Laboratories and small filling rooms need to move or dose liquids without the liquid touching the machine. They need a benchtop variable-speed peristaltic pump with a removable pump head. It runs steadily or in timed doses, in either direction, and must not let liquid run back when it stops.

Only the tube may be wetted. Users change it between samples, by hand and without tools, and autoclave it or throw it away. Whatever clamps the tube must squeeze it equally for every user and stay open or shut when left. The pump is wiped with 70% ethanol, and the head comes off for washing. Some users will stack a second head in front for low-pressure work.

The maker builds laboratory instruments. Its folding brake cannot bend tighter than an inside radius of one sheet thickness, and its moulds may have at most two side slides.

| Item | Target or limit |
|---|---|
| Yearly volume | 2,000 |
| Flow, tube of 7.9 mm bore | 1 to 1,000 mL/min, both ways |
| Back pressure | 1.5 bar |
| Tubing | silicone, 2.4 mm wall, bores 4.8 to 9.5 mm |
| Hand force to clamp or free the tube | 30 N at most; survives a 50 N push |
| Size with handle, without tubing | 175 wide, 320 deep, 260 mm high |
| Mass | 6 kg at most |
| Carrying | one hand; 200 N upward pull |
| Mains | 230 V, IEC 60320 C14 inlet |
| Remote control | 15-pin D-sub socket |
| Surroundings | IP31, 0 to 40 °C |

## Design

**What the tube asks for**

The tube sets most of the loads. Its two walls are 4.8 mm together, so I squeeze them into a gap of 3.75 mm, or 78%. Flattening the tube, its spring-back and the grips at its ends push back with an estimated 150 N. That is the design load for everything that holds the gap.

The other cases are a stalled motor at 1.9 N m, a 50 N push on the clamp's lever and a 200 N pull on the handle.

**Three rollers under a bed that lifts off**

One roller must always pinch the tube, or liquid runs back at rest. Two rollers need a bed of more than 180 degrees, which would wrap under the rotor and could not lift straight off. Three need just over 120. The bed spans 122 degrees at a radius of 39.75 mm, with a 4.5 mm straight run-in at each end to soften the roller's entry.

The 20 mm rollers run on a 26 mm radius. The tube's centre line is at 33.4 mm, so a turn sweeps 2π x 33.4 x 49 mm² = 10.3 mL. Each pinch takes away about 0.8 mL, leaving some 7.8 mL. The flow range then needs 0.13 to 128 rpm, and I allow 0.1 to 150.

**A thousand to one without a gearbox**

A brushed gearmotor would need speed feedback to creep at 0.1 rpm, and its brushes wear. A NEMA 23 stepper drives the rotor directly. At 1/16 steps, 150 rpm takes 2.5 x 3,200 = 8,000 steps a second.

At 1.5 bar the liquid asks for only 150,000 Pa x 7.8 mL / 2π = 0.19 N m. The entering roller governs: an estimated peak of 0.8 N m at 1.5 bar. Half the holding torque at 2.6 A is 0.88 N m.

**Keeping the squeeze inside the head**

The rollers' middle lies 65 mm in front of the motor's face. On an 8 mm shaft reaching that far, 150 N would bend it 150 x 65³ / (3 x 200,000 x 201) = 0.34 mm, a third of the squeeze. So the rotor has its own 15 mm shaft in two 6902 bearings, one in each head wall. The push runs from roller to shaft, bearings, walls, cam pins, camshaft and block, and never reaches the motor.

Torque passes through a 4.7 mm tang in a 5 mm slot. The head therefore pulls off forwards after two slotted screws are undone, and small offsets do no harm. The front of the shaft has the same slot for a second head. Centred, tang and slot would also join with both heads' rollers in step, and their peaks would add up. So the tang lies 1 mm to one side of the axis and the front slot 1 mm to the other: a second rotor fits only half a turn round, and its rollers enter midway between the first's.

**Half a turn to load the tube**

A clamp screw of 1 mm pitch would need 9 turns to clear a 12.7 mm tube, and each user would stop at a different squeeze. I use a cross-shaft with a finger at each end. Swinging the lever 180 degrees hooks the fingers under fixed 3 mm pins and draws the block down. The finger passes dead centre just before the lever lies down, so the tube's push keeps it shut. Swung back, the fingers climb ledges in the walls, lift the block 12.8 mm and leave it resting on the pins.

A low front wall would let the tube slide in from the front, but it could not carry the front pin, and the block would be pulled down at one end only. Both walls therefore stand as high as the block, and the user lifts the block out to lay the tube in. That bares the rollers, which a timed dose or the remote socket could start under the user's fingers. A sensor for the lowered block must cut the motor's drive whenever the block is up. Behind the case's front wall it would lie 22 mm from a magnet in the block's rear face, and it must notice a lift of 12.8 mm or less. Magnet, sensor and their places have to be worked out, and the reach through the rear wall is to be tested.

At each side a sprung slider presses the tube against the block's foot, so that roller drag does not walk it through. The spring gives about 1 N/mm: 9 N on the smallest tube and 15 N on the largest.

**Materials and processes for the head**

Walls, base and block are injection moulded in PPS with 40% glass, which is stiff and withstands ethanol. Milling them from solid would be slow at 2,000 sets a year. One wall mould serves front and back. The bearing seat, pin holes and cam guides set the squeeze, so they are machined in one set-up after moulding. The block's bed is formed by a core that withdraws downwards, without draft or a seam, and two slides form its faces.

The sliders are acetal. Shafts, rollers and axles are turned stainless. Rotor plates are laser-cut and reamed in pairs.

**A folded case that sheds drips**

A moulded case would need large tools for 2,000 a year. Laser-cut, folded 304 needs none: a 1.5 mm chassis and rear panel, bent to an inside radius of 1.5 mm, under a 1.2 mm cover. The front leans back 26 degrees from 124 mm up, and the keypad starts at 131 mm, just over the closed head's 127.5. A formed polyester film covers the keys, and a clear film under it seals the windows.

Foam tape closes the seams under the cover's roof. Air enters through 2 mm slots in the floor and leaves by a fan low on the rear panel, below the mains parts.

A turned aluminium mount centres the motor in a 6 mm stainless plate. Four long screws clamp motor, mount, case wall and plate together, so the thin sheet locates nothing.

**Bought parts**

Motor, 24 V supply, fan, fused inlet with switch, sockets, bearings, dowels, feet, foam tape, tube and screws are catalogue items.

**Order of assembly**

1. Clinch nuts and standoffs into the chassis, fit the rear panel, then feet, boards, keypad, inlet, fan, earth and supply.
2. Lock the coupling on the motor shaft, slip the mount over it, lower the motor in and screw it to the plate, then connect the wiring.
3. Fit handle and seals to the cover, and close the case.
4. Press the rotor together in a jig that sets the axles by the tang, build the head round it, add the tube from above and the block from the front, close the front wall, and screw the head on.

**Check against the brief**

One need is missed: the model below still lacks the block's sensor, so the rollers can start under the user's fingers. The pump can't be released without it.

- **Volume, 2,000:** met as far as the processes go; only the moulded parts and the films need moulds, forming plates or dies.
- **Flow:** to be tested. 7.8 mL a turn gives 0.8 to 1,170 mL/min.
- **Back pressure, 1.5 bar:** to be tested. The torque margin is thin even by estimate. The 9.5 mm bore sweeps more liquid a turn and needs more torque, so its peak has to be worked out before release.
- **No run-back:** to be tested. The bed exceeds the roller spacing by only 2 degrees, and the camshaft's 0.1 mm of play opens the gap to about 3.85 mm, or 80%.
- **Tubing:** the bores fit, as the sliders travel 7.5 mm; the grip on the smallest tube is to be tested. A different wall thickness will not suit the fixed gap.
- **Hand force, 30 N:** to be tested. I estimate about 18 N to open and 14 N to close; both are short peaks that depend on friction.
- **50 N push:** met by the lever, which sees 50 x 39.5 / 6.05 = 326 MPa where it leaves its shaft, in steel that yields near 1,000. The cam pins and their moulded bosses are to be tested under it.
- **Stays open or shut:** to be tested. When shut, the finger lies only about 5 degrees past dead centre.
- **Size:** met at 156 x 290 x 240 mm over screw heads, switch and handle, within 175 x 320 x 260.
- **Mass:** met at 5.3 kg of the 6 allowed.
- **Carrying:** the bar holds, at 200 x 110 / 4 / 71.6 = 77 MPa in steel that yields at 205 or more. A plate under the roof spreads the pull, but the thin roof and its side screws are to be tested. Motor and head are heavy, and the pieces' masses centre about 72 mm behind the front wall. A handle along the middle of the roof would let the pump hang nose-down, so it runs across the roof at 72 mm. Its legs leave 101 mm for four fingers, where 67 mm would suit three, and there are 30 mm under the bar.
- **Mains and remote sockets:** met by a fused C14 inlet and a 15-pole D-sub socket on the rear panel.
- **IP31 and 0 to 40 °C:** to be tested. The air slots are 2 mm wide, under the 2.5 mm probe.
- **Second head:** the slot and locating holes are there, and its kit brings longer screws and two more dowels. It also needs a block sensor of its own, as lifting its block bares its rollers too. Two heads in step at 1.5 bar could ask for 1.6 N m, and with no back pressure still 2 x (0.8 - 0.19) = 1.2, against the motor's 0.88. Tang and slot therefore fit one way only, and the second head's rollers enter midway between the first's. At 1.5 bar even that leaves 0.8 + 0.19 = 0.99 N m or more, so stacking stays for low pressure; there the joint peak is to be tested, and until then the tube must be softer as well.
- **Steady, dosed and reversed running:** not shown. The keys are there, but the control's circuit, with the motor's driver, and its program aren't in the model and have to be worked out.
- **Tube change:** met without tools. Only the tube is wetted, silicone stands steam at 121 °C, and the fixed pins give every user the same gap.
- **Cleaning:** the head comes off for washing, which its sealed bearings have yet to prove they survive; so have the case's films and seals under 70% ethanol.
- **Brake and moulds:** met, with a 1.5 mm radius in 1.5 mm sheet and no more than two slides in any mould.

design.py (build123d, millimetres) builds the pieces and their assembly, and ends with product, the parts list, where each made piece names the folder of its shop programs. Its other words: bodies: what moves as one, the first standing still; joins: how the copies of a body hold; joints: a tree, each at 0 in the pose drawn; after: joints that move first; holds_by: the pair that keeps a setting, or hand, or load; loose: taken away before the rest moves; stops: copies that meet at the end of a range; loops: pins that close a linkage; followers: pushed along until they touch; springs: their two ends; cables: drawn only; order: each copy with the way it comes from, and how far; show: about six seconds of the product at work; comes_out: pulls right out; tube: a soft hose that may be pinched shut; pushed: stays until it is moved on; yearly: how many are made in a year; spec: the ratings, loads, sizes and flows of such a product. Part 1 of 2:

FILE: design.py
"""Benchtop peristaltic pump: a stepper drive in a stainless case, with a three-roller lever head."""
from math import acos, asin, cos, degrees, pi, radians, sin, sqrt, tan

from build123d import *


# Case: the front wall stands at y = 0
WIDTH, TOP, FLOOR_Z, KNEE_Z, REAR_Y, SLOPE = 150, 200, 10, 124, 218, 26
SHEET, BEND_R, FLANGE, RELIEF, GAP = 1.5, 1.5, 18, 1.5, 0.3
COVER_T, COVER_R, OVERHANG = 1.2, 12, 2
HALF = WIDTH / 2 - COVER_T  # over the chassis' flanges
KNUCKLE = BEND_R + SHEET
WEB = HALF - KNUCKLE  # half the flat between two flanges
SEAL, SEAL_GAP = (5, 2), 1.3  # foam tape under the cover, squeezed by a third on the panels' top edges
REAR_H = TOP - COVER_T - SEAL_GAP - FLOOR_Z
SLOPE_L = (FLOOR_Z + REAR_H - KNEE_Z) / cos(radians(SLOPE))
EAR, EAR_R = 13, 9.75  # the ears fill the cover's round corners
NUT_IN, CLINCH_HOLE, STANDOFF_HOLE = 10, 5.4, 4.2  # M4 clinch nuts and M3 standoffs
LOW_SCREW_Z, HIGH_SCREW_Z, FLOOR_SCREW_Y, SLOPE_SCREW = 48, 168, 106, 52
FEET = [(x, y) for y in (13, 188) for x in (-57, 57)]
FOOT_SEAT = 2.8  # under the screw's head
HANDLE_D, HANDLE_H, HANDLE_R, HANDLE_X, HANDLE_Y, HANDLE_TAP = 9, 35, 10, (-55, 55), 72, 11  # across the roof, over the centre of mass
DOUBLER = (124, 50)  # spreads the handle's pull over the thin cover
LAP = 14  # the rear panel's foot, spot welded to the floor
VENT = (2, 24)
FLOOR_VENTS = [(6 * k, 70) for k in range(-8, 9)]  # air comes in under the motor
FAN_AT, FAN, FAN_PITCH, FAN_BORE, FAN_HUB, GRILLE = (-42, 56), (40, 10), 32, 37.4, 21, 3.6  # and leaves below all mains parts

# Keypad, about its middle
PAD, PAD_R, PAD_UP = (120, 70), 5, 42.5
FILM, SPACER_T, EMBOSS = 0.254, 0.75, 0.35  # 10 mil, the thinnest stock film that can be formed
UPPER_ROW, LOWER_ROW = 12.5, -19
DIGITS_AT, DIGITS = (-18.5, UPPER_ROW), (50.3, 19, 8)
ARROWS_AT, ARROWS, ARROW_PITCH, ROUND_KEY, SQUARE_KEY, KEY_PITCH, KEY_R, KEY_HOLE = (13.5, UPPER_ROW), (10.5, 16.5), 9, 13, 12, 14, 1.5, 8
ROUND_KEYS = [(46, UPPER_ROW), (-14.5, LOWER_ROW)]
SQUARE_KEYS = [(6 + KEY_PITCH * k, LOWER_ROW) for k in range(3)]
KEYS = [(ARROWS_AT[0], UPPER_ROW + s * ARROW_PITCH / 2) for s in (1, -1)] + ROUND_KEYS + SQUARE_KEYS
FREE = 2  # the film is unglued so far round each key; next to a window the room is shifted as far away from it
ROUND_ROOM, ROUND_ROOMS = ROUND_KEY + 2 * FREE, [(x + FREE, y) for x, y in ROUND_KEYS]
SQUARE_ROOMS = [((ARROWS_AT[0] + FREE, UPPER_ROW), [side + 2 * FREE for side in ARROWS]),
                (SQUARE_KEYS[1], [span + SQUARE_KEY + 2 * FREE for span in (2 * KEY_PITCH, 0)])]
KEY_NAMES = ["up", "down", "mode", "direction", "dose", "prime", "start"]
LAMP_D, LAMP_H, LAMP_PITCH = 3, 9.3, 6  # the lamps' pitch leaves a web in the sheet
LAMPS = [(36.5, UPPER_ROW + k * LAMP_PITCH) for k in (1, 0, -1)] + [(-24.5, LOWER_ROW + k * LAMP_PITCH) for k in (0.5, -0.5)]

# Electrics
PCB_T, PCB_R, PCB_HOLE = 1.6, 2, 3.5
DISPLAY_BOARD, DISPLAY_DEPTH = (116, 60), 10
KEY_H, KEY_TRAVEL, KEY_LEGS = 11, 0.25, (6.5, 4.5)  # the buttons stand 0.1 under the film
DISPLAY_POSTS = [(x, y) for x in (-53, 53) for y in (-25, 25)] + [(15, -4)]
CONTROL_BOARD, CONTROL_Y, CONTROL_RISE = (100, 90), 171, 12
CONTROL_POSTS = [(x, y) for x in (-45, 45) for y in (-40, 8)]
POWER_PLUG, MOTOR_PLUG, FAN_PLUG, PANEL_PLUG, PANEL_SOCKET = (43, 21), (43, -16), (32, 31), (-24, -37), (-36, -8)
DSUB_PITCH, DSUB_UP, DSUB_CUT = 33.3, 6.3, (28.8, 11.4)  # D-sub, shell size A, mounted from behind
DSUB_Z = CONTROL_RISE + PCB_T + DSUB_UP  # on the rear panel, heights count from the chassis' underside
INLET_AT, INLET_CUT, EARTH_AT = (48, 112), (27.5, 47.5), (48, 66)  # IEC 60320 C14
ROCKER_AT, ROCKER_TILT, POLES, TAB_X, WELL = (0, 14, 2), 9, (-3.5, 3.5), 4, (19.2, 13, 19)  # its two-pole switch
STEM, STEM_ROOF, TRUNNION, PLUNGER_D, PLUNGER_BORE = (4.6, 9), 0.8, (1.1, 14.6), 3, 3.1
CLICK_D, CLICK_WIRE, CLICK_FREE, CLICK_L = 2.8, 0.3, 7.5, 5  # the spring behind each plunger has six active coils
BLADE_DROP, BLADE_LEG, BLADE_ARM, BLADE_T, BLADE_W, BEAD_R, BEAD_SEAT = 15, 5, 6, 0.5, 3, 0.8, 0.83  # each blade rocks on its heel, so far under the rocker's axis
BLADE_TILT = degrees(asin(BLADE_DROP * sin(radians(ROCKER_TILT)) / BLADE_LEG)) - ROCKER_TILT
PLUNGER_REACH = BLADE_LEG * sin(radians(BLADE_TILT)) / sin(radians(ROCKER_TILT))
SUPPLY_AT, SUPPLY, SUPPLY_HOLES, TERMINAL_PITCH = (-19, 132), (99, 82, 30), (74, 62), 9.5

# Drive
AXIS_Z = 65
MOTOR_S, MOTOR_L, MOTOR_FLANGE, MOTOR_CAP, MOTOR_PITCH, PILOT, MOTOR_SHAFT, MOTOR_FLAT = 56.4, 76, 5, 14, 47.14, 38.1, 8, 3.5  # NEMA 23
MOTOR_HOLES = [(x * MOTOR_PITCH / 2, y * MOTOR_PITCH / 2) for x in (-1, 1) for y in (-1, 1)]
LEADS_X, LEADS_Z = [1.575 * (k - 1.5) for k in range(4)], 8.4 - MOTOR_L
MOUNT_D, MOUNT_L, MOUNT_BORE, SPIGOT_D, SPIGOT_L, KEY_WAY = 76, 28, 38.15, 44, 5, 10
COUPLING_D, COUPLING_L, COUPLING_Y, COUPLING_HOLE, SHAFT_SEAT, SET_SCREWS = 20, 27, -5, 6, 13.5, (17, 23)  # it seats on the motor shaft's end
KEY_WAY_Z = SHEET + MOUNT_L - COUPLING_Y - sum(SET_SCREWS) / 2
PLATE_T, PLATE_SIDE = 6, [(35, -42), (53.5, -26), (53.5, 24), (38, 45)]

# Head: x to the right, y up, z along the rotor to the front
HEAD_HALF, HEAD_TOP, HEAD_BOTTOM, HEAD_R, SHOULDER_Y, CROWN = 54, 62.5, -44, 18, 26.5, (34.5, 54)
ROOM, WALL_H, WALL, RIB, PLAY = 31, 14, 2.5, 2, 0.2
FINE, DRAFT, STEEP = 0.6, 1, 3  # drafts: ribs and guides, walls, shut-offs
DISH_R, DISH_LOW_R, LOBE_R, CAM_LOBE_R, HUB_R = 44.5, 36.5, 15, 11, 17
BOLTS, BOLT_L, BOLT_HEAD, BOLT_SLOT, BOLT_SEAT, BOLT_THREAD = [(-38, -28.5), (38, -28.5)], 60, (10, 3), (1.2, 1.3), 3.5, 38
PEGS, PEG_D, PEG_SEAT, TENON = [(-26.5, -35.5), (26.5, -35.5)], 8, 7, (6, 3)
SHAFT_D, SHAFT_END, SLOT, SLOT_DEPTH, TANG, TANG_L, TANG_Y = 15, 28.5, 5, 8, 4.7, 8.5, 1  # the tang lies beside the axis, to fit one way only
COLLAR_D, SEAT_D, SEAT_L, TIGHT, SNUG = 22, 18, 2.5, 0.04, 0.025  # press fits: knurled, and smooth
MAIN_BEARING, BEARING_IN, ROLLER_BEARING = (15, 28, 7, 19.2), 3, (6, 15, 5, 8.9)  # 6902 and 696
MAIN_SEAT = MAIN_BEARING[1] + 0.01  # H7: the walls slide off the outer rings for cleaning
ROLLER_D, ROLLER_L, ROLLER_BORE, ROLLER_SEAT, PITCH_R, SHIM, AXLE_COLLAR = 20, 21, 12, (14.99, 5.1), 26, 0.5, 8
CHEEK_T, CHEEK_R, ROLLER_ANGLES = 3, 7, (90, 210, 330)
CHEEK_Z = ROLLER_L / 2 + SHIM
TUBE_D, TUBE_WALL, TUBE_END = 12.7, 2.4, 114  # pump tube size 35
PINCH, WRAP, RUN_IN, EXIT, TUBE_BEND = 3.75, 61, 4.5, 24, 14  # the gap is 0.8 of two walls; the bed spans 122 degrees, with a straight run-in at each end
BED_R = PITCH_R + ROLLER_D / 2 + PINCH
TUBE_HUG, TUBE_ROUND = 16, 32  # degrees from the crown where the tube leaves the top roller, and is round again
TUBE_SLIT, TUBE_PRESS = 0.1, 0.3  # its bore as it shuts, and its walls' squeeze where it springs open between roller and bed
BLOCK_T, SKIN, BED_WALL, LIP, LEAD_IN = ROOM - 2 * PLAY, 3, 3.5, 2.5, 0.8
CAM_Y, CAM_D, CAM_L, CHANNEL = 50, 11, 39, 4.4
FINGER_T, THROW, NOSE_R, GULLET_R, FINGER_WAY = 4, 7, 1.7, 1.7, 6  # the cam's finger, and its way through the block
PIN_D, PIN_L, PIN_HOLE, PIN_AT = 3, 10, 3.05, Vector(-5.5, 8.5)  # from the camshaft's axis
PIN_HOLES = [(side * PIN_AT.X, CAM_Y + PIN_AT.Y) for side in (1, -1)]  # each wall has its pin in the left one, seen from the front
POCKET_H, CAM_GUIDE, LEDGE, STROKE = FINGER_T + 0.5, CAM_D / 2 + 0.05, (1.2, 3.1), 12.8
LEVER_D, LEVER_L, TIP = 4, 50, (40, 6, 4.5)  # the tip: where it is widest, and its two diameters
LEVER_M, LEVER_FOOT, LEVER_CONE, LEVER_NECK = 3, 5.2, 0.3, (2.3, 1)  # its M3 foot draws it onto a cone in the camshaft
GUIDE_X, GUIDE_H, BLOCK_STOP_Y, SEAT_PLAY, LIFT = (49.5, HEAD_HALF - WALL - PLAY), 2.5, 8, 0.3, 60
STEADY_X, STEADY_Y = (9, 11.4), (51, 54.5, 58)  # lugs on the walls take the cam's side thrust at its own height
SHELF_Y, FENCE_X, FENCE_Y, DRAIN, WEEP, WEEP_PITCH = -25, 43.3, -6, (9, -33, -28.5), (6, 3), 33
DECK_Y, RETAINER_Y, RETAINER_WALL, EAR_W, NIP, RETAINER_TRAVEL = -11, (-22.5, 0.5), 1.6, 3.3, 0.5, (-2.5, 5)  # for tubes 9.6 to 14.3 across
RETAINER_W = HEAD_HALF - FENCE_X - PLAY
RETAINER_X = HEAD_HALF - RETAINER_W / 2
SPRING_D, SPRING_WIRE, SPRING_FREE, SPRING_L, SPRING_PEG = 6.5, 0.7, 27, DECK_Y - SHELF_Y, (4, 3)

UP = (Align.CENTER, Align.CENTER, Align.MIN)
DOWN = (Align.CENTER, Align.CENTER, Align.MAX)
CUT = Mode.SUBTRACT


def polar(r, angle):
    return Vector(r * cos(radians(angle)), r * sin(radians(angle)))


# The outer faces of the case: z points out, y runs from the floor's rear edge round to the slope's top, and up the rear panel
FLOOR = Plane((0, REAR_Y, FLOOR_Z), (1, 0, 0), (0, 0, -1))
FRONT = Plane((0, 0, FLOOR_Z), (1, 0, 0), (0, -1, 0))
RAMP = Plane((0, 0, KNEE_Z), (1, 0, 0), (0, -cos(radians(SLOPE)), sin(radians(SLOPE))))
REAR = Plane((0, REAR_Y, FLOOR_Z), (-1, 0, 0), (0, 1, 0))
KNEE = KNUCKLE * tan(radians(SLOPE / 2))
# Side flanges: (face, from, to, mitre at each end, places of the nuts)
CHASSIS_FLANGES = [(FLOOR, KNUCKLE, REAR_Y - KNUCKLE - GAP, (46, 46), [REAR_Y - FLOOR_SCREW_Y]),
                   (FRONT, KNUCKLE + GAP, KNEE_Z - FLOOR_Z - KNEE - GAP, (46, 15), [LOW_SCREW_Z - FLOOR_Z]),
                   (RAMP, KNEE + GAP, SLOPE_L - EAR - RELIEF, (15, 0), [SLOPE_SCREW])]
REAR_FLANGES = [(REAR, SHEET + KNUCKLE + GAP, REAR_H - EAR - RELIEF, (46, 0), [LOW_SCREW_Z - FLOOR_Z, HIGH_SCREW_Z - FLOOR_Z])]
SIDE_NUTS = [face.location * Location((side * HALF, at, -NUT_IN), (0, 90 * side, 0))
             for face, *_, places in CHASSIS_FLANGES + REAR_FLANGES for at in places for side in (1, -1)]
PANEL = RAMP.location * Pos(0, PAD_UP)
DRIVE = Location((0, 0, AXIS_Z), (90, 0, 0))
HEAD = DRIVE * Pos(0, 0, PLATE_T + WALL_H + ROOM / 2)
MOTOR = DRIVE * Pos(0, 0, -SHEET - MOUNT_L)
CONTROL = Pos(0, CONTROL_Y, FLOOR_Z + CONTROL_RISE)
DISPLAY = PANEL * Pos(0, 0, -DISPLAY_DEPTH)
INLET = REAR.location * Pos(*INLET_AT)
ROCKER = INLET * Location(ROCKER_AT, (0, -ROCKER_TILT, 0))
PLUNGERS = [ROCKER * Pos(0, y, STEM_ROOF - CLICK_L) for y in POLES]
HEELS = [Pos(*ROCKER_AT) * Pos(0, y, -BLADE_DROP) for y in POLES]
BLADES = [INLET * heel * Rot(0, BLADE_TILT, 0) for heel in HEELS]
EARTH = REAR.location * Pos(*EARTH_AT) * Rot(0, 180, 0)
LUGS = [EARTH * Location((0, 0, SHEET + 0.8 + 4.75 * k), (0, 0, 90 - 90 * k)) for k in (0, 1)]  # the inlet's lug lies under a nut of its own
PSU = REAR.location * Pos(*SUPPLY_AT, -SHEET) * Rot(0, 180, -90)
BLOWER = REAR.location * Pos(*FAN_AT, -SHEET) * Rot(0, 180, 0)
WALLS = [HEAD * Rot(0, turn, 0) * Pos(0, 0, ROOM / 2) for turn in (0, 180)]
ROLLERS = [HEAD * Pos(polar(PITCH_R, a)) for a in ROLLER_ANGLES]
RETAINERS = [HEAD * Rot(0, turn, 0) * Pos(RETAINER_X, DECK_Y) * Rot(-90, 0, 0) for turn in (0, 180)]

# The tube's centre line: round the rotor, down the run-in, a bend the other way, and straight out
BED_END = polar(BED_R - TUBE_D / 2, 90 - WRAP) + polar(RUN_IN, -WRAP)
BEND_AT = BED_END + polar(TUBE_BEND, 90 - WRAP)
RUN_OUT = BEND_AT - polar(TUBE_BEND, 90 - EXIT)


def tube_y(x):
    return RUN_OUT.Y - (x - RUN_OUT.X) * tan(radians(EXIT))


# ---------------------------------------------------------------- case

def flange_outline(start, end, mitres):
    """A side flange as (along, depth) corners."""
    a, b = ((FLANGE - KNUCKLE) * tan(radians(m)) for m in mitres)
    return [(start, KNUCKLE), (end, KNUCKLE), (end - b, FLANGE), (start + a, FLANGE)]


def side_flanges(start, end, mitres, nuts):
    with BuildPart() as flanges:
        with BuildSketch(Plane.XZ.offset(-start)):
            with Locations((WEB, -KNUCKLE)):
                Circle(KNUCKLE)
                Circle(BEND_R, mode=CUT)
                Rectangle(KNUCKLE, KNUCKLE, align=Align.MIN, mode=Mode.INTERSECT)
        extrude(amount=start - end)
        with BuildSketch(Plane.YZ.offset(HALF)):
            Polygon(*[(s, -d) for s, d in flange_outline(start, end, mitres)[::-1]], align=None)
            with Locations(*[(s, -NUT_IN) for s in nuts]):
                Circle(CLINCH_HOLE / 2, mode=CUT)
        extrude(amount=-SHEET)
        mirror(about=Plane.YZ)
    return flanges.part


def ear_outline(top):
    with BuildSketch() as ear:
        with Locations((0, top - EAR)):
            Rectangle(2 * (HALF - SEAL_GAP), EAR, align=(Align.CENTER, Align.MIN))
        fillet(ear.vertices().group_by(Axis.Y)[-1], EAR_R)
    return ear.sketch


def key_holes():
    with BuildSketch() as holes:
        with Locations(ARROWS_AT):
            SlotCenterToCenter(ARROW_PITCH, KEY_HOLE - 1, rotation=90)
        with Locations(*ROUND_KEYS, *SQUARE_KEYS):
            Circle(KEY_HOLE / 2)
    return holes.sketch


def windows(more=0):
    with BuildSketch() as holes:
        with Locations(DIGITS_AT):
            RectangleRounded(DIGITS[0] + 2 * more, DIGITS[1] + 2 * more, 1 - more)
        with Locations(*LAMPS):
            Circle(LAMP_D / 2 + more)
    return holes.sketch


def chassis_holes():
    """What is cut out of the floor, the front and the slope."""
    with BuildSketch() as floor:
        with Locations(*[(x, REAR_Y - y) for x, y in FEET]):
            Circle(CLINCH_HOLE / 2)
        with Locations(*[(x, REAR_Y - CONTROL_Y - y) for x, y in CONTROL_POSTS]):
            Circle(STANDOFF_HOLE / 2)
        with Locations(*[(x, REAR_Y - y) for x, y in FLOOR_VENTS]):
            SlotOverall(VENT[1], VENT[0], rotation=90)
    with BuildSketch() as front:
        with Locations((0, AXIS_Z - FLOOR_Z)):
            Circle(SPIGOT_D / 2 + 0.3)
            with Locations(*MOTOR_HOLES, *BOLTS):
                Circle(3)
    with BuildSketch() as ramp:
        with Locations((0, PAD_UP)):
            add([key_holes(), windows(0.4)])
            with Locations(*DISPLAY_POSTS):
                Circle(STANDOFF_HOLE / 2)
    return floor.sketch, front.sketch, ramp.sketch


def make_chassis():
    with BuildPart() as chassis:
        with BuildSketch(Plane.YZ) as side:
            tip = Vector(0, KNEE_Z) + polar(SLOPE_L - EAR, 90 - SLOPE)
            inward = polar(SHEET, -SLOPE)
            Polygon((REAR_Y, FLOOR_Z), (REAR_Y, FLOOR_Z + SHEET), (SHEET, FLOOR_Z + SHEET), (SHEET, KNEE_Z - SHEET * tan(radians(SLOPE / 2))),
                    tip + inward, tip, (0, KNEE_Z), (0, FLOOR_Z), align=None)
            fillet(side.vertices().group_by(Axis.X)[1], BEND_R)
            fillet(side.vertices().group_by(Axis.X)[0].filter_by(lambda v: min(abs(v.Y - FLOOR_Z), abs(v.Y - KNEE_Z)) < 0.01), KNUCKLE)
        extrude(amount=WEB, both=True)
        extrude(RAMP * ear_outline(SLOPE_L), -SHEET)
        for (face, *flange), holes in zip(CHASSIS_FLANGES, chassis_holes()):
            add(face * side_flanges(*flange))
            with BuildSketch(face):
                add(holes)
            extrude(amount=-SHEET, mode=CUT)
    return chassis.part


def rear_holes():
    with BuildSketch() as holes:
        with Locations(INLET_AT):
            RectangleRounded(*INLET_CUT, 1.5)
        with Locations(EARTH_AT):
            Circle(2)
        with Locations(SUPPLY_AT), GridLocations(*SUPPLY_HOLES[::-1], 2, 2):
            Circle(1.8)
        with Locations((0, DSUB_Z)):
            RectangleRounded(*DSUB_CUT, 2)
            Rectangle(DSUB_PITCH, 2)
            with GridLocations(DSUB_PITCH, 0, 2, 1):
                Circle(1.85)
        with Locations(FAN_AT):
            with GridLocations(FAN_PITCH, FAN_PITCH, 2, 2):
                Circle(2.3)
            for x in (GRILLE * k for k in range(-4, 5)):
                with Locations((x, 0)):
                    SlotOverall(round(FAN_BORE * sin(acos(2 * x / FAN_BORE))), VENT[0], rotation=90)
    return holes.sketch


def make_rear_panel():
    with BuildPart() as panel:
        with BuildSketch(Plane.YZ) as side:
            Polygon((SHEET, 0), (SHEET, -LAP), (2 * SHEET, -LAP), (2 * SHEET, -SHEET), (REAR_H - EAR, -SHEET), (REAR_H - EAR, 0), align=None)
            fillet(side.vertices().sort_by_distance((2 * SHEET, -SHEET))[0], BEND_R)
            fillet(side.vertices().sort_by_distance((SHEET, 0))[0], KNUCKLE)
        extrude(amount=WEB, both=True)
        extrude(ear_outline(REAR_H), -SHEET)
        add(side_flanges(*REAR_FLANGES[0][1:]))
        with BuildSketch():
            add(rear_holes())
        extrude(amount=-SHEET, mode=CUT)
    return panel.part


COVER_SIDE = [(-OVERHANG, FLOOR_Z - OVERHANG), (REAR_Y + OVERHANG, FLOOR_Z - OVERHANG), (REAR_Y + OVERHANG, TOP),
              ((TOP - COVER_R - KNEE_Z) * tan(radians(SLOPE)) - OVERHANG, TOP - COVER_R), (-OVERHANG, KNEE_Z)]
BROW_Y = COVER_SIDE[3][0] + (COVER_R - COVER_T) * tan(radians(SLOPE))  # where the top's front edge lies


def make_cover():
    with BuildPart() as cover:
        with BuildSketch(Plane.XZ.offset(OVERHANG)):
            with Locations((0, TOP / 2 - COVER_R)):
                RectangleRounded(WIDTH, TOP + 2 * COVER_R, COVER_R)
                RectangleRounded(2 * HALF, TOP + 2 * (COVER_R - COVER_T), COVER_R - COVER_T, mode=CUT)
        extrude(amount=-REAR_Y - 2 * OVERHANG)
        with BuildSketch(Plane.YZ):
            Polygon(*COVER_SIDE[:3], (BROW_Y, TOP), (BROW_Y, TOP - COVER_T), *COVER_SIDE[3:], align=None)
            with Locations(*[(nut.position.Y, nut.position.Z) for nut in SIDE_NUTS[::2]]):
                Circle(2.5, mode=CUT)
        extrude(amount=WIDTH, both=True, mode=Mode.INTERSECT)
        with Locations(*[(x, HANDLE_Y, TOP) for x in HANDLE_X]):
            Hole(2.75)
    return cover.part


def make_seal(face, top):  # it follows the cover's roof and corners, down to the side flanges
    with BuildPart() as seal:
        with BuildSketch(Plane.XZ), Locations((0, (TOP - COVER_T) / 2)):
            RectangleRounded(2 * HALF, TOP - COVER_T, COVER_R - COVER_T)
            RectangleRounded(2 * (HALF - SEAL[1]), TOP - COVER_T - 2 * SEAL[1], COVER_R - COVER_T - SEAL[1], mode=CUT)
        extrude(amount=-REAR_Y - OVERHANG)
        with Locations(face.location * Pos(0, top - EAR - RELIEF + GAP, 0.5)):
            Box(WIDTH, 2 * EAR, SEAL[0], align=(Align.CENTER, Align.MIN, Align.MAX), mode=Mode.INTERSECT)
    return seal.part


def make_handle():
    span = HANDLE_X[1] - HANDLE_X[0]
    with BuildPart() as handle:
        with BuildLine(Plane.XZ):
            FilletPolyline((0, 0), (0, HANDLE_H), (span, HANDLE_H), (span, 0), radius=HANDLE_R)
        with BuildSketch():
            Circle(HANDLE_D / 2)
        sweep()
        with Locations((0, 0), (span, 0)):
            Cylinder(2.5, HANDLE_TAP, align=UP, mode=CUT)  # M5
    return handle.part


def doubler_outline():
    with BuildSketch() as outline:
        RectangleRounded(*DOUBLER, 10)
        with GridLocations(HANDLE_X[1] - HANDLE_X[0], 0, 2, 1):
            Circle(2.75, mode=CUT)
    return outline.sketch


def make_handle_doubler():
    with BuildPart() as doubler:
        extrude(doubler_outline(), SHEET)
    return doubler.part


def key_shapes():
    with BuildSketch() as keys:
        with Locations(ARROWS_AT):
            RectangleRounded(*ARROWS, KEY_R)
        with Locations(*ROUND_KEYS):
            Circle(ROUND_KEY / 2)
        with Locations(*SQUARE_KEYS):
            RectangleRounded(SQUARE_KEY, SQUARE_KEY, KEY_R)
    return keys.sketch


def make_keypad():
    with BuildPart() as film:
        with BuildSketch():
            RectangleRounded(*PAD, PAD_R)
            add(windows(), mode=CUT)
        extrude(amount=FILM)
        extrude(Pos(0, 0, FILM) * key_shapes(), EMBOSS, taper=45)
        extrude(key_shapes(), EMBOSS, taper=45, mode=CUT)
    return film.part


def make_window_film():
    """The keypad's clear, self-adhesive under-layer: it seals the windows and leaves the keys free."""
    with BuildPart() as film:
        with BuildSketch():
            RectangleRounded(*PAD, PAD_R)
            with Locations(*ROUND_ROOMS):
                Circle(ROUND_ROOM / 2, mode=CUT)
            for place, size in SQUARE_ROOMS:
                with Locations(place):
                    RectangleRounded(*size, KEY_R, mode=CUT)
        extrude(amount=SPACER_T)
    return film.part


def board(size, posts, pins, pin_hole):
    with BuildPart() as pcb:
        with BuildSketch():
            RectangleRounded(*size, PCB_R)
            with Locations(*posts):
                Circle(PCB_HOLE / 2, mode=CUT)
            with Locations(*pins):
                Circle(pin_hole / 2, mode=CUT)
        extrude(amount=PCB_T)
    return pcb.part


DSUB_HOLES = [(side * DSUB_PITCH / 2, CONTROL_BOARD[1] / 2 - 9.12) for side in (-1, 1)]


def make_display_board():
    return board(DISPLAY_BOARD, DISPLAY_POSTS, [Pos(*key) * leg for key in KEYS for leg in GridLocations(*KEY_LEGS, 2, 2)], 1)


def make_control_board():
    return board(CONTROL_BOARD, CONTROL_POSTS, DSUB_HOLES, 3.2)


# ---------------------------------------------------------------- drive

def plate_outline():
    with BuildSketch() as outline:
        Polygon(*PLATE_SIDE, *[(-x, y) for x, y in PLATE_SIDE[::-1]], align=None)
        fillet(outline.vertices(), 3)
    return outline.sketch


def make_mounting_plate():
    with BuildPart() as plate:
        extrude(plate_outline(), PLATE_T)
        Hole(SPIGOT_D / 2)
        with Locations(*MOTOR_HOLES, *BOLTS):
            Hole(2.5)  # M5
        with Locations(*PEGS):
            Hole((PEG_D - SNUG) / 2)
    return plate.part


def turned(profile):
    """A round piece from its (radius, z) corners."""
    with BuildPart() as piece:
        with BuildSketch(Plane.XZ):
            Polygon(*profile, align=None)
        revolve()
    return piece.part


def make_motor_mount():
    with BuildPart() as mount:
        Cylinder(MOUNT_D / 2, MOUNT_L, align=UP)
        Cylinder(SPIGOT_D / 2 - 0.025, MOUNT_L + SPIGOT_L, align=UP)
        chamfer(mount.edges().sort_by(Axis.Z)[-1], 0.5)
        Hole(MOUNT_BORE / 2)
        with Locations(*MOTOR_HOLES):
            Hole(2.75)
        with Locations(Location((0, 0, KEY_WAY_Z), (-90, 0, 0))):
            Cylinder(KEY_WAY / 2, MOUNT_D, align=UP, mode=CUT)  # a key reaches both set screws
    return mount.part


def make_coupling():
    with BuildPart() as coupling:
        Cylinder(COUPLING_D / 2, COUPLING_L, align=DOWN)
        chamfer(coupling.edges().filter_by(GeomType.CIRCLE), 0.5)
        with Locations(Location((0, 0, -COUPLING_L), (180, 0, 0))):
            CounterBoreHole(COUPLING_HOLE / 2, MOTOR_SHAFT / 2 + 0.005, SHAFT_SEAT)
        with Locations((0, TANG_Y)):
            Box(COUPLING_D, SLOT, SLOT_DEPTH, align=DOWN, mode=CUT)
        with Locations(*[Location((0, 0, -z), (-90, 0, 0)) for z in SET_SCREWS]):
            Cylinder(2, COUPLING_D, align=UP, mode=CUT)  # M4
    return coupling.part


# ---------------------------------------------------------------- head

def drafted(sketch, start, end, angle=DRAFT):
    """The sketch's faces, standing at z = start and narrowing toward z = end."""
    foot = Plane((0, 0, start), z_dir=(0, 0, end - start))
    prisms = [Solid.extrude(Pos(0, 0, start) * face, (0, 0, end - start)) for face in sketch.faces()]
    return [prism.draft(prism.faces().filter_by(Plane.XY, reverse=True), foot, angle) for prism in prisms]


def head_outline(inset=0):
    with BuildSketch() as outline:
        with BuildLine():
            left = (-CROWN[0], CROWN[1])
            Polyline(left, (-HEAD_HALF, SHOULDER_Y), (-HEAD_HALF, HEAD_BOTTOM), (HEAD_HALF, HEAD_BOTTOM), (HEAD_HALF, SHOULDER_Y), CROWN)
            ThreePointArc(CROWN, (0, HEAD_TOP), left)
        make_face()
        fillet(outline.vertices().group_by(Axis.Y)[0], HEAD_R)
        if inset:
            offset(amount=-inset)
    return outline.sketch


def dish_outline(more=0):
    with BuildSketch() as dish:
        Circle(DISH_R + more)
        with Locations((0, BOLTS[0][1] + LOBE_R / 2)):
            Rectangle(4 * DISH_R, DISH_R, align=(Align.CENTER, Align.MAX), mode=CUT)
        Circle(DISH_LOW_R + more)
        with Locations(*BOLTS):
            Circle(LOBE_R - more, mode=CUT)
        with Locations((0, CAM_Y)):
            Circle(CAM_LOBE_R - more, mode=CUT)
        fillet(dish.vertices().filter_by(lambda v: abs(v.Y) > 1), 3 + more)
    return dish.sketch


def cam_pocket(more=0):
    """The camshaft's end runs between the guides; its finger swings in the wider room, between the ledge and the pin."""
    reach = THROW + NOSE_R + PLAY
    side = [(CAM_GUIDE, -CAM_D / 2 - 2), (CAM_GUIDE, LEDGE[0]), (THROW, LEDGE[1]), (reach, LEDGE[1]), (reach, PIN_AT.Y + PIN_D / 2 + 0.3)]
    with BuildSketch() as pocket:
        with Locations((0, CAM_Y)):
            Polygon(*side, *[(-x, y) for x, y in side[::-1]], align=None)
        if more:
            offset(amount=more, kind=Kind.INTERSECTION)
            add(head_outline(1), mode=Mode.INTERSECT)
    return pocket.sketch


def wall_notches():
    """The ways in from above for the camshaft's end and, as funnels, for the block's ribs."""
    inner, outer = GUIDE_X[0] - 2 * PLAY, GUIDE_X[1] - PLAY
    with BuildPart() as notches:
        with BuildSketch():
            with Locations((0, HEAD_TOP)):
                Rectangle(CAM_D + 0.8, 10)
        extrude(amount=POCKET_H, taper=STEEP)
        with BuildSketch(), Locations((0, SHOULDER_Y)):
            Polygon((inner, -4), (outer, -4), (HEAD_HALF, 13), (inner, 13), align=None)
        extrude(amount=GUIDE_H + 0.5, taper=STEEP)
        mirror(about=Plane.YZ)
    return notches.part


def make_head_wall():
    """Front and back wall are one moulding; z = 0 is its inner face."""
    deep, ear_stop = WALL_H - WALL, RETAINER_Y[1] + RETAINER_TRAVEL[1]
    with BuildSketch() as stops:  # for the block's ribs and the retainers' ears, and the ears' inner guides
        with Locations((0, BLOCK_STOP_Y)):
            Rectangle(2 * HEAD_HALF - WALL, BLOCK_STOP_Y - ear_stop, align=(Align.CENTER, Align.MAX))
            Rectangle(2 * (GUIDE_X[1] - EAR_W) - PLAY, 2 * BLOCK_STOP_Y, align=(Align.CENTER, Align.MAX))
    with BuildSketch() as bosses:
        with Locations(*BOLTS):
            Circle(2.75 + WALL)
        with Locations(*PEGS):
            Circle(PEG_D / 2 + WALL)
            Rectangle(PEG_D + 3, PEGS[0][1] - HEAD_BOTTOM - 1, align=(Align.CENTER, Align.MAX))
    with BuildSketch() as seats:
        with Locations(*BOLTS):
            Circle(BOLT_HEAD[0] / 2 + WALL + 0.3)
    with BuildSketch() as pin_bosses, Locations(*PIN_HOLES):
        Rectangle(PIN_D + 2 * WALL, PIN_D + 2 * WALL)
    with BuildSketch() as steadies:  # their sloping tops centre the block as it goes in
        (inner, outer), (foot, knee, top) = STEADY_X, STEADY_Y
        Polygon((inner, foot), (outer, foot), (outer, knee), (inner + LEAD_IN, top), (inner, top), align=None)
        mirror(about=Plane.YZ)
    with BuildPart() as wall:
        extrude(head_outline(), WALL_H, taper=DRAFT)
        extrude(head_outline(WALL), deep, taper=DRAFT, mode=CUT)
        add(drafted(dish_outline(WALL), deep, 0, STEEP))
        add([rib for ribs in (stops.sketch, bosses.sketch, cam_pocket(WALL)) for rib in drafted(ribs, deep, 0, FINE)])
        add(drafted(cam_pocket(), 0, deep, FINE), mode=CUT)
        add(drafted(seats.sketch, deep, deep - BOLT_SEAT) + drafted(pin_bosses.sketch & head_outline(1), deep, POCKET_H))
        add(drafted(dish_outline(), WALL_H, WALL, STEEP), mode=CUT)
        Cone(HUB_R + WALL_H * tan(radians(STEEP)), HUB_R, WALL_H, align=UP)
        fillet(wall.faces().filter_by_position(Axis.Z, WALL, WALL).filter_by(Plane.XY).edges(), 1.5)
        fillet(wall.faces().group_by(Axis.Z)[-1].edges(), 1)
        add(wall_notches(), mode=CUT)
        add(drafted(steadies.sketch, 0, -GUIDE_H, FINE))
        for places, bore in wall_bores():
            with Locations(*places):
                add(turned(bore), mode=CUT)
    return wall.part


def wall_bores():
    seat, ledge = MAIN_SEAT / 2, BEARING_IN + MAIN_BEARING[2] + PLAY
    bolt, peg = WALL_H - BOLT_SEAT, WALL_H - PEG_SEAT
    steps = [([(0, 0)], [(seat + 0.4, 0), (seat, BEARING_IN), (seat, ledge), (seat - 1.5, ledge), (seat - 1.6, WALL_H - WALL), (SHAFT_D / 2 + 0.7, WALL_H - WALL), (SHAFT_D / 2 + 0.8, WALL_H)]),
             (BOLTS, [(2.9, 0), (2.75, bolt), (BOLT_HEAD[0] / 2 + 0.4, bolt), (BOLT_HEAD[0] / 2 + 0.5, WALL_H)]),
             (PEGS, [(TENON[0] / 2 + 0.1, 0), (TENON[0] / 2 + 0.05, TENON[1] + 0.5), (1.7, TENON[1] + 0.5), (1.7, peg), (PEG_D / 2 + 0.05, peg), (PEG_D / 2 + 0.15, WALL_H)]),
             (PIN_HOLES, [(PIN_HOLE / 2, 0), (PIN_HOLE / 2, PIN_L + PLAY)])]
    return [(place, [(0, 0), *bore, (0, bore[-1][1])]) for place, bore in steps]


def drains():
    with BuildPart() as drain:
        with BuildSketch(Plane.YZ.offset(HEAD_HALF + 1)):
            with Locations(((DRAIN[1] + DRAIN[2]) / 2, 0)):
                Rectangle(DRAIN[2] - DRAIN[1], DRAIN[0])
        extrude(amount=-6, taper=STEEP)
        mirror(about=Plane.YZ)
    return drain.part


def make_head_base():
    """The floor between the walls: it carries their screws and the retainers' springs."""
    with BuildSketch() as trough:
        add(head_outline())
        add(head_outline(WALL), mode=CUT)
        with Locations((0, SHELF_Y - 1)):
            Rectangle(4 * HEAD_HALF, 2 * HEAD_TOP, align=(Align.CENTER, Align.MIN), mode=CUT)
    with BuildSketch() as shelf, Locations((FENCE_X - WALL, SHELF_Y - WALL)):  # the fence guides the retainer
        Rectangle(HEAD_HALF - FENCE_X + WALL, WALL, align=Align.MIN)
        Rectangle(WALL, FENCE_Y - SHELF_Y + WALL, align=Align.MIN)
    with BuildSketch() as bosses:
        with BuildLine():
            Polyline((PEGS[1][0], HEAD_BOTTOM + 1), PEGS[1], BOLTS[1])
        trace(line_width=WALL)
        with Locations(BOLTS[1]):
            Circle(2.75 + WALL)
        with Locations(PEGS[1]):
            Circle(TENON[0] / 2 + 1)
    with BuildPart() as base:
        add(drafted(shelf.sketch, 0, ROOM / 2, FINE) + drafted(bosses.sketch, 0, ROOM / 2, FINE))
        with Locations(BOLTS[1]):
            Cone(2.75, 2.9, ROOM / 2, align=UP, mode=CUT)
        with Locations((*PEGS[1], ROOM / 2)):
            Cone(TENON[0] / 2, TENON[0] / 2 - 0.05, TENON[1], align=UP)
        chamfer(base.edges().sort_by(Axis.Z)[-1], 0.5)
        with Locations(PEGS[1]):
            Cone(1.15, 1.32, ROOM / 2 + TENON[1], align=UP, mode=CUT)  # pilot for a 2.9 tapping screw
        mirror(about=Plane.YZ)
        add(drafted(trough.sketch, 0, ROOM / 2, FINE))
        with BuildSketch(Plane.XY.offset(ROOM / 2)), Locations((0, HEAD_BOTTOM)), GridLocations(WEEP_PITCH, 0, 3, 1):  # the middle and both corners drain here
            Rectangle(WEEP[0], 4 * WALL)
        extrude(amount=-WEEP[1], taper=STEEP, mode=CUT)
        mirror(about=Plane.XY)
        with Locations(*[Location((x, SHELF_Y - 1, 0), (-90, 0, 0)) for x in (-RETAINER_X, RETAINER_X)]):
            Cylinder(SPRING_PEG[0] / 2, SPRING_PEG[1] + 1, align=UP)
        add(drains(), mode=CUT)
    return base.part


def under_block(rise=0):
    """All that lies under the block's bed and feet."""
    bed, foot = BED_R + rise, TUBE_BEND - TUBE_D / 2 - rise
    with BuildSketch() as room:
        with BuildLine():
            crown = CenterArc((0, 0), bed, 90, -WRAP)
            heel = CenterArc(BEND_AT, foot, 270 - WRAP, WRAP - EXIT)
            Line(crown @ 1, heel @ 0)
            toe = heel @ 1 + polar(HEAD_HALF, -EXIT)
            Polyline(heel @ 1, toe, (toe.X, 2 * HEAD_BOTTOM), (0, 2 * HEAD_BOTTOM), (0, bed))
        make_face()
        mirror(about=Plane.YZ)
    return room.sketch


def block_channel():
    with BuildPart() as channel:
        with BuildSketch(Plane.XZ.offset(LEVER_D / 2 - CAM_Y)):
            Rectangle(2 * HEAD_HALF, CHANNEL)
        extrude(amount=-20, taper=-DRAFT)
    return channel.part


def cam_keyhole():
    with BuildSketch() as hole, Locations((0, CAM_Y)):
        Circle(CAM_D / 2 + 0.1)
        Rectangle(FINGER_WAY, THROW + NOSE_R + 0.3, align=(Align.CENTER, Align.MIN))
    return hole.sketch


def make_block():
    floor, column, track, bed = CAM_Y - LEVER_D / 2, CAM_D / 2 + 1.5, STEADY_X[1] + PLAY, under_block()
    with BuildSketch() as profile:
        add(head_outline())
        Trapezoid(2 * HEAD_HALF, HEAD_TOP + 1, 90 - DRAFT, align=(Align.CENTER, Align.MIN), mode=Mode.INTERSECT)
        add(bed, mode=CUT)
    with BuildSketch() as pockets:  # cored from both faces
        add(head_outline(WALL))
        add(under_block(BED_WALL), mode=CUT)
        with Locations((0, floor - WALL / 2)):
            Rectangle(2 * HEAD_HALF, WALL, mode=CUT)
        with Locations((0, CAM_Y)):
            Circle(CAM_D / 2 + WALL, mode=CUT)
            Rectangle(2 * column, CAM_Y, align=(Align.CENTER, Align.MAX), mode=CUT)
            Rectangle(FINGER_WAY + 2 * WALL, CAM_Y, mode=CUT)
            with GridLocations(2 * track + RIB, 0, 2, 1):
                Rectangle(RIB, CAM_Y, mode=CUT)
        with GridLocations(2 * HEAD_HALF, 0, 2, 1):
            Rectangle(2 * (HEAD_HALF - GUIDE_X[0]), 4 * HEAD_TOP, mode=CUT)
    with BuildSketch() as grooves, Locations((0, floor + 1)), GridLocations(column + track, 0, 2, 1):  # the walls' lugs come in here
        Rectangle(track - column, CAM_Y, align=(Align.CENTER, Align.MAX))
    with BuildPart() as block:
        extrude(profile.sketch, BLOCK_T / 2)
        underside = [edge for edge in block.edges().group_by(Axis.Z)[-1] if bed.distance_to(edge @ 0.5 - (0, 0, BLOCK_T / 2)) < 0.01]
        chamfer(underside, 2 * LEAD_IN)  # finds the way between the walls
        with BuildSketch(Plane.XY.offset(BLOCK_T / 2)):  # guide ribs, with a lead-in
            (inner, outer), foot = GUIDE_X, BLOCK_STOP_Y + SEAT_PLAY
            Polygon((inner, foot), (outer - LEAD_IN, foot), (outer, foot + 2 * LEAD_IN), (outer, HEAD_TOP), (inner, HEAD_TOP), align=None)
            mirror(about=Plane.YZ)
            add(profile.sketch, mode=Mode.INTERSECT)
        extrude(amount=GUIDE_H, both=True)
        with BuildSketch(Plane.XY.offset(BLOCK_T / 2)):  # a lip keeps the tube on the rollers
            Circle(BED_R + LIP)
            Circle(BED_R - LIP, mode=CUT)
            Polygon((0, 0), polar(4 * BED_R, 45), polar(4 * BED_R, 135), align=None, mode=Mode.INTERSECT)
        extrude(amount=-SKIN)
        for pocket in pockets.faces():
            web = CHANNEL / 2 + WALL if pocket.center().Y > floor else SKIN / 2
            add(drafted(pocket, BLOCK_T / 2, web), mode=CUT)
        add(drafted(grooves.sketch, BLOCK_T / 2, BLOCK_T / 2 - SKIN), mode=CUT)
        mirror(about=Plane.XY)
        add(block_channel(), mode=CUT)
        extrude(cam_keyhole(), BLOCK_T / 2, both=True, mode=CUT)
    return block.part


def beside(point, radius, distance):
    """The place at this radius that lies so far clockwise from the point."""
    angle = acos((radius ** 2 + point.length ** 2 - distance ** 2) / (2 * radius * point.length))
    return point.normalized().rotate(Axis.Z, -degrees(angle)) * radius


NOSE_AT = beside(PIN_AT, THROW, NOSE_R + PIN_D / 2)  # past dead centre: the tube's push keeps the lever on its stop
GULLET_AT = beside(NOSE_AT, CAM_D / 2, NOSE_R + GULLET_R)


def cam_outline():
    back = NOSE_AT.normalized().rotate(Axis.Z, 90) * NOSE_R
    with BuildSketch() as cam:
        Circle(CAM_D / 2)
        Polygon((0, 0), GULLET_AT, NOSE_AT, NOSE_AT + back, back, align=None)
        with Locations(NOSE_AT):
            Circle(NOSE_R)
        with Locations(GULLET_AT):
            Circle(GULLET_R, mode=CUT)
        root, *_, shoulder = cam.vertices().filter_by(lambda v: v.Y > 1 and abs(Vector(v).length - CAM_D / 2) < 0.01).sort_by(Axis.X)
        fillet(root, GULLET_R)
        fillet(cam.vertices().sort_by_distance(shoulder)[0], 0.5)
    return cam.sketch


def make_camshaft():
    """A finger at each end hooks under a fixed pin and draws the block down. Turned back, it climbs the wall's ledge,
    and the gullet's shoulder then lifts the shaft onto the pin, where it rests with the finger hanging free."""
    with BuildPart() as shaft:
        Cylinder(CAM_D / 2, CAM_L - 2 * FINGER_T)
        with BuildSketch(Plane.XY.offset(CAM_L / 2 - FINGER_T), Plane.XY.offset(-CAM_L / 2)):
            add(cam_outline())
        extrude(amount=FINGER_T)
        seat = turned([(0, -CAM_D), (LEVER_M / 2, -CAM_D), (LEVER_M / 2, -LEVER_CONE), (LEVER_D / 2, 0), (LEVER_D / 2, CAM_D), (0, CAM_D)])
        add(seat, rotation=(0, 90, 0), mode=CUT)
    return shaft.part


LEVER_R = LEVER_D / 2 - 0.025
LEVER_PROFILE = [(LEVER_M / 2 - 0.4, -LEVER_FOOT), (LEVER_M / 2, 0.4 - LEVER_FOOT), (LEVER_M / 2, -LEVER_CONE), (LEVER_R, 0), (LEVER_R, TIP[0] - 1),
                 (TIP[1] / 2, TIP[0] + 1), (TIP[2] / 2, LEVER_L - 0.4), (TIP[2] / 2 - 0.4, LEVER_L)]


def make_lever():
    with BuildPart() as lever:
        add(turned([(0, -LEVER_FOOT), *LEVER_PROFILE, (0, LEVER_L)]))
        with Locations((0, 0, -LEVER_CONE - LEVER_NECK[1])):
            add(ring(LEVER_NECK[0], LEVER_D, LEVER_NECK[1]), mode=CUT)  # thread relief
    return lever.part


def shaft_profile(end):
    """One half of the rotor shaft, from its end to the collar; the plate turns on a pilot until it has found the axles, and then bites the knurled seat."""
    journal, seat, shoulder = SHAFT_D / 2 + 0.005, (SEAT_D + TIGHT) / 2, ROOM / 2 + BEARING_IN
    pilot, knurl = SEAT_D / 2 - 0.05, CHEEK_Z + SEAT_L
    return [(journal - 0.5, end), (journal, end - 0.5), (journal, shoulder), (pilot - 0.3, shoulder), (pilot, shoulder - 0.3),
            (pilot, knurl + 0.3), (seat, knurl), (seat, CHEEK_Z), (COLLAR_D / 2, CHEEK_Z)]


def make_rotor_shaft():
    tail = SHAFT_END + TANG_L
    with BuildPart() as shaft:
        add(turned([(0, SHAFT_END), *shaft_profile(SHAFT_END), *[(r, -z) for r, z in shaft_profile(tail)[::-1]], (0, -tail)]))
        with Locations((0, -TANG_Y, SHAFT_END)):
            Box(COLLAR_D, SLOT, SLOT_DEPTH, align=DOWN, mode=CUT)  # takes the tang of a stacked head, half a turn round
        with Locations((0, TANG_Y, -SHAFT_END)), GridLocations(0, TANG + SHAFT_D, 1, 2):
            Box(COLLAR_D, SHAFT_D, TANG_L, align=DOWN, mode=CUT)
        with BuildSketch(Plane.YZ), Locations((TANG_Y + TANG / 2, -tail), (TANG_Y - TANG / 2, -tail)):  # the tang's lead-in
            RegularPolygon(LEAD_IN, 4)
        extrude(amount=SHAFT_D, both=True, mode=CUT)
    return shaft.part


def cheek_outline():
    with BuildSketch() as outline:
        RegularPolygon(PITCH_R, 3, rotation=ROLLER_ANGLES[0])
        offset(amount=CHEEK_R)
    return outline.sketch


def make_rotor_plate():
    with BuildPart() as plate:
        extrude(cheek_outline(), CHEEK_T)
        Hole(SEAT_D / 2)
        with PolarLocations(PITCH_R, 3, ROLLER_ANGLES[0]):
            Hole(AXLE_R - SNUG / 2)
    return plate.part


AXLE_R, AXLE_END, AXLE_STEP = ROLLER_BEARING[0] / 2 - 0.005, CHEEK_Z + CHEEK_T + LEAD_IN, ROLLER_L / 2 - ROLLER_SEAT[1] - 0.05
AXLE_PROFILE = [(AXLE_R - 0.3, AXLE_END), (AXLE_R, AXLE_END - LEAD_IN), (AXLE_R, AXLE_STEP), (AXLE_COLLAR / 2, AXLE_STEP)]


def make_roller_axle():  # pressed into both plates; its collar lies between the bearings
    return turned([(0, AXLE_END), *AXLE_PROFILE, *[(r, -z) for r, z in AXLE_PROFILE[::-1]], (0, -AXLE_END)])


def make_roller():
    with BuildPart() as roller:
        Cylinder(ROLLER_D / 2, ROLLER_L / 2, align=UP)
        chamfer(roller.edges().sort_by(Axis.Z)[-1], 0.5)
        with Locations((0, 0, ROLLER_L / 2)):
            CounterBoreHole(ROLLER_BORE / 2, ROLLER_SEAT[0] / 2, ROLLER_SEAT[1])
        mirror(about=Plane.XY)
    return roller.part


def make_retainer():
    """z = 0 is the underside of its deck, where the spring bears; x points out of the head."""
    length, (low, high) = BLOCK_T - PLAY, (y - DECK_Y for y in RETAINER_Y)
    apex = tube_y(RETAINER_X) - DECK_Y - (TUBE_D / 2 - NIP) / sin(radians(45)) / cos(radians(EXIT))
    with BuildPart() as retainer:
        for end, deck in ((high, RIB), (low, 0)):
            with BuildSketch():
                RectangleRounded(RETAINER_W, length, 1)
            extrude(amount=end, taper=FINE)
            with BuildSketch(Plane.XY.offset(end)):
                RectangleRounded(RETAINER_W - 2 * RETAINER_WALL, length - 2 * RETAINER_WALL, 0.8)
            extrude(amount=deck - end, taper=FINE, mode=CUT)
        with BuildSketch():  # ears that run in the walls
            with Locations((GUIDE_X[1] - EAR_W / 2 - RETAINER_X, 0)), GridLocations(0, length + GUIDE_H - 0.5, 1, 2):
                Rectangle(EAR_W, GUIDE_H + 0.5)
        extrude(amount=high, taper=FINE)
        Cone(SPRING_PEG[0] / 2 - 0.2, SPRING_PEG[0] / 2, SPRING_PEG[1], align=DOWN)
        with BuildSketch(Plane((0, 0, apex), (0, 1, 0), (cos(radians(EXIT)), 0, -sin(radians(EXIT))))) as notch:
            Polygon((0, 0), (high, high), (-high, high), align=None)
            fillet(notch.vertices().sort_by(Axis.Y)[0], 4)
        extrude(amount=2 * RETAINER_W, both=True, mode=CUT)
    return retainer.part


def ring(bore, outside, height):
    with BuildPart() as piece:
        Cylinder(outside / 2, height, align=UP)
        Hole(bore / 2)
    return piece.part


def make_retainer_spring():
    return ring(SPRING_D - 2 * SPRING_WIRE, SPRING_D, SPRING_L)


# ---------------------------------------------------------------- bought parts

def make_mounting_screw():
    with BuildPart() as screw:
        Cylinder(BOLT_HEAD[0] / 2, BOLT_HEAD[1], align=UP)
        fillet(screw.edges().sort_by(Axis.Z)[-1], 1)
        Cylinder(2.5, BOLT_L, align=DOWN)  # M5
        with Locations((0, 0, BOLT_HEAD[1])):
            Box(BOLT_HEAD[0], *BOLT_SLOT, align=DOWN, mode=CUT)
    return screw.part


def roller_top(angle):
    """The top roller's face, as a radius from the rotor's axis, so far beside the crown."""
    centre = polar(PITCH_R, angle)
    return centre.X + sqrt((ROLLER_D / 2) ** 2 - centre.Y ** 2)

def tube_section(angle, inset):
    """Four arcs, from a circle to a flat oval: the tube keeps its girth between roller and bed."""
    rest, free = BED_R - TUBE_D, min(1, (TUBE_ROUND - abs(angle)) / (TUBE_ROUND - TUBE_HUG))
    under = rest + (roller_top(min(abs(angle), TUBE_HUG)) - rest) * free ** 2
    high = max(BED_R + TUBE_PRESS * free - under, 2 * TUBE_WALL + TUBE_SLIT)
    flat, radius = pi * (TUBE_D - high) / 2, high / 2 - inset
    half = [polar(radius, a) + (flat / 2, 0) for a in (-85, 0, 85)] + [Vector(0, radius)]
    points = half + [-point for point in half] + half[:1]
    outline = Wire([Edge.make_three_point_arc(*points[k:k + 3]) for k in (0, 2, 4, 6)])
    return Plane(polar(under + high / 2, 90 - angle), (0, 0, 1), polar(1, -angle)) * Face(outline)


def make_tube():
    """Flat on the top roller, where its two walls stand into the bed by their squeeze."""
    end = Vector(TUBE_END, tube_y(TUBE_END))
    with BuildPart() as tube:
        with BuildLine():
            arc = CenterArc((0, 0), BED_R - TUBE_D / 2, 90 - TUBE_ROUND, TUBE_ROUND - WRAP)
            Line(arc @ 1, BED_END)
            CenterArc(BEND_AT, TUBE_BEND, 270 - WRAP, WRAP - EXIT)
            Line(RUN_OUT, end)
        sweep(tube_section(TUBE_ROUND, 0) - tube_section(TUBE_ROUND, TUBE_WALL))
        mirror(about=Plane.YZ)
        for inset, mode in ((0, Mode.ADD), (TUBE_WALL, CUT)):
            loft([tube_section(angle, inset) for angle in range(-TUBE_ROUND, TUBE_ROUND + 1, 4)], mode=mode)
    return tube.part


def pan_screw(d, length, head, high):
    with BuildPart() as screw:
        Cylinder(head / 2, high, align=UP)
        fillet(screw.edges().sort_by(Axis.Z)[-1], high * 0.55)
        Cylinder(d / 2, length, align=DOWN)
        with Locations((0, 0, high)):
            for turn in (0, 90):
                Box(d, d / 4, high * 0.6, rotation=(0, 0, turn), align=DOWN, mode=CUT)
    return screw.part


def socket_screw(d, length, head=0, key=2):
    with BuildPart() as screw:
        Cylinder(d / 2, length, align=DOWN)
        if head:
            Cylinder(head / 2, d, align=UP)
        with BuildSketch(Plane.XY.offset(d if head else 0)):
            RegularPolygon(key / 2, 6, major_radius=False)
        extrude(amount=-d / 2, mode=CUT)
    return screw.part


def hexagon(flats, high, bore):
    with BuildPart() as nut:
        with BuildSketch():
            RegularPolygon(flats / 2, 6, major_radius=False)
        extrude(amount=high)
        Hole(bore / 2)
    return nut.part


def dowel(d, length):
    with BuildPart() as pin:
        Cylinder(d / 2, length, align=UP)
        chamfer(pin.edges().filter_by(GeomType.CIRCLE), d / 10)
    return pin.part


def bearing(bore, outside, width, race):
    return ring(bore, race, width), ring(race + 0.2, outside, width)


def make_clinch_nut():
    return turned([(2, -0.9), (CLINCH_HOLE / 2, -0.9), (CLINCH_HOLE / 2, 0), (3.95, 0), (3.95, 2), (2, 2)])


def make_foot():
    with BuildPart() as foot:
        Cone(8.5, 10, FLOOR_Z, align=DOWN)
        fillet(foot.edges().sort_by(Axis.Z)[0], 1.1)
        with Locations((0, 0, -FOOT_SEAT)):
            Cylinder(4.5, FLOOR_Z, align=DOWN, mode=CUT)
        Hole(2.15)
    return foot.part


def motor_length(top, length, screw_room=True):
    with BuildPart() as block, Locations((0, 0, top)):
        Box(MOTOR_S, MOTOR_S, length, align=DOWN)
        chamfer(block.edges().filter_by(Axis.Z), 4)
        if screw_room:
            with PolarLocations(MOTOR_PITCH * cos(radians(45)), 4, 45):
                Cylinder(4.8, length, align=DOWN, mode=CUT)
                Box(MOTOR_S, 9.6, length, align=(Align.MIN, Align.CENTER, Align.MAX), mode=CUT)
    return block.part


def make_motor_caps():
    with BuildPart() as caps:
        add(motor_length(0, MOTOR_FLANGE, False))
        Cylinder(PILOT / 2, 1.6, align=UP)
        with Locations((0, 0, 1.6)):
            CounterBoreHole(MOTOR_SHAFT / 2 + 0.1, 7.2, 0.6, 5.6)
        with Locations(*MOTOR_HOLES):
            Hole(2.55)
        add(motor_length(MOTOR_CAP - MOTOR_L, MOTOR_CAP))
        with Locations((0, -MOTOR_S / 2, LEADS_Z)):
            Box(7.5, 4, 3, mode=CUT)
    return caps.part


def make_motor_stator():
    return motor_length(-MOTOR_FLANGE, MOTOR_L - MOTOR_FLANGE - MOTOR_CAP)


def make_motor_leads():
    with BuildPart() as leads, Locations(*[(x, -MOTOR_S / 2 - 5, LEADS_Z) for x in LEADS_X]):
        Cylinder(0.75, 14, rotation=(90, 0, 0))
    return leads.part


def make_motor_shaft():
    with BuildPart() as shaft:
        with Locations((0, 0, -3.8)):
            Cylinder(MOTOR_SHAFT / 2, 24.8, align=UP)
        chamfer(shaft.edges().sort_by(Axis.Z)[-1], 0.5)
        with Locations((0, MOTOR_FLAT, 6)):
            Box(MOTOR_SHAFT, 1, 15, align=(Align.CENTER, Align.MIN, Align.MIN), mode=CUT)
    return shaft.part


TERMINALS = [(41, -33.25 + k * TERMINAL_PITCH, 19.5) for k in range(5)]  # L, N, earth, 0 V, 24 V


def make_supply():
    with BuildPart() as supply:
        Box(*SUPPLY[:2], 3, align=UP)
        with Locations((-8.5, 0)):
            Box(SUPPLY[0] - 17, *SUPPLY[1:], align=UP)
            with Locations((0, 0, SUPPLY[2])), GridLocations(8, 8, 8, 8):
                Cylinder(2.5, 2, mode=CUT)
        with Locations((40, TERMINALS[2][1])):
            Box(15, 5 * TERMINAL_PITCH + 1.5, 17, align=UP)
            with GridLocations(0, TERMINAL_PITCH, 1, 6):
                Box(15, 1.5, 25, align=UP)
        with Locations(*TERMINALS):
            Cylinder(3.3, 2.5, align=DOWN)
        with GridLocations(*SUPPLY_HOLES, 2, 2):
            Cylinder(1.5, 3, align=UP, mode=CUT)
    return supply.part
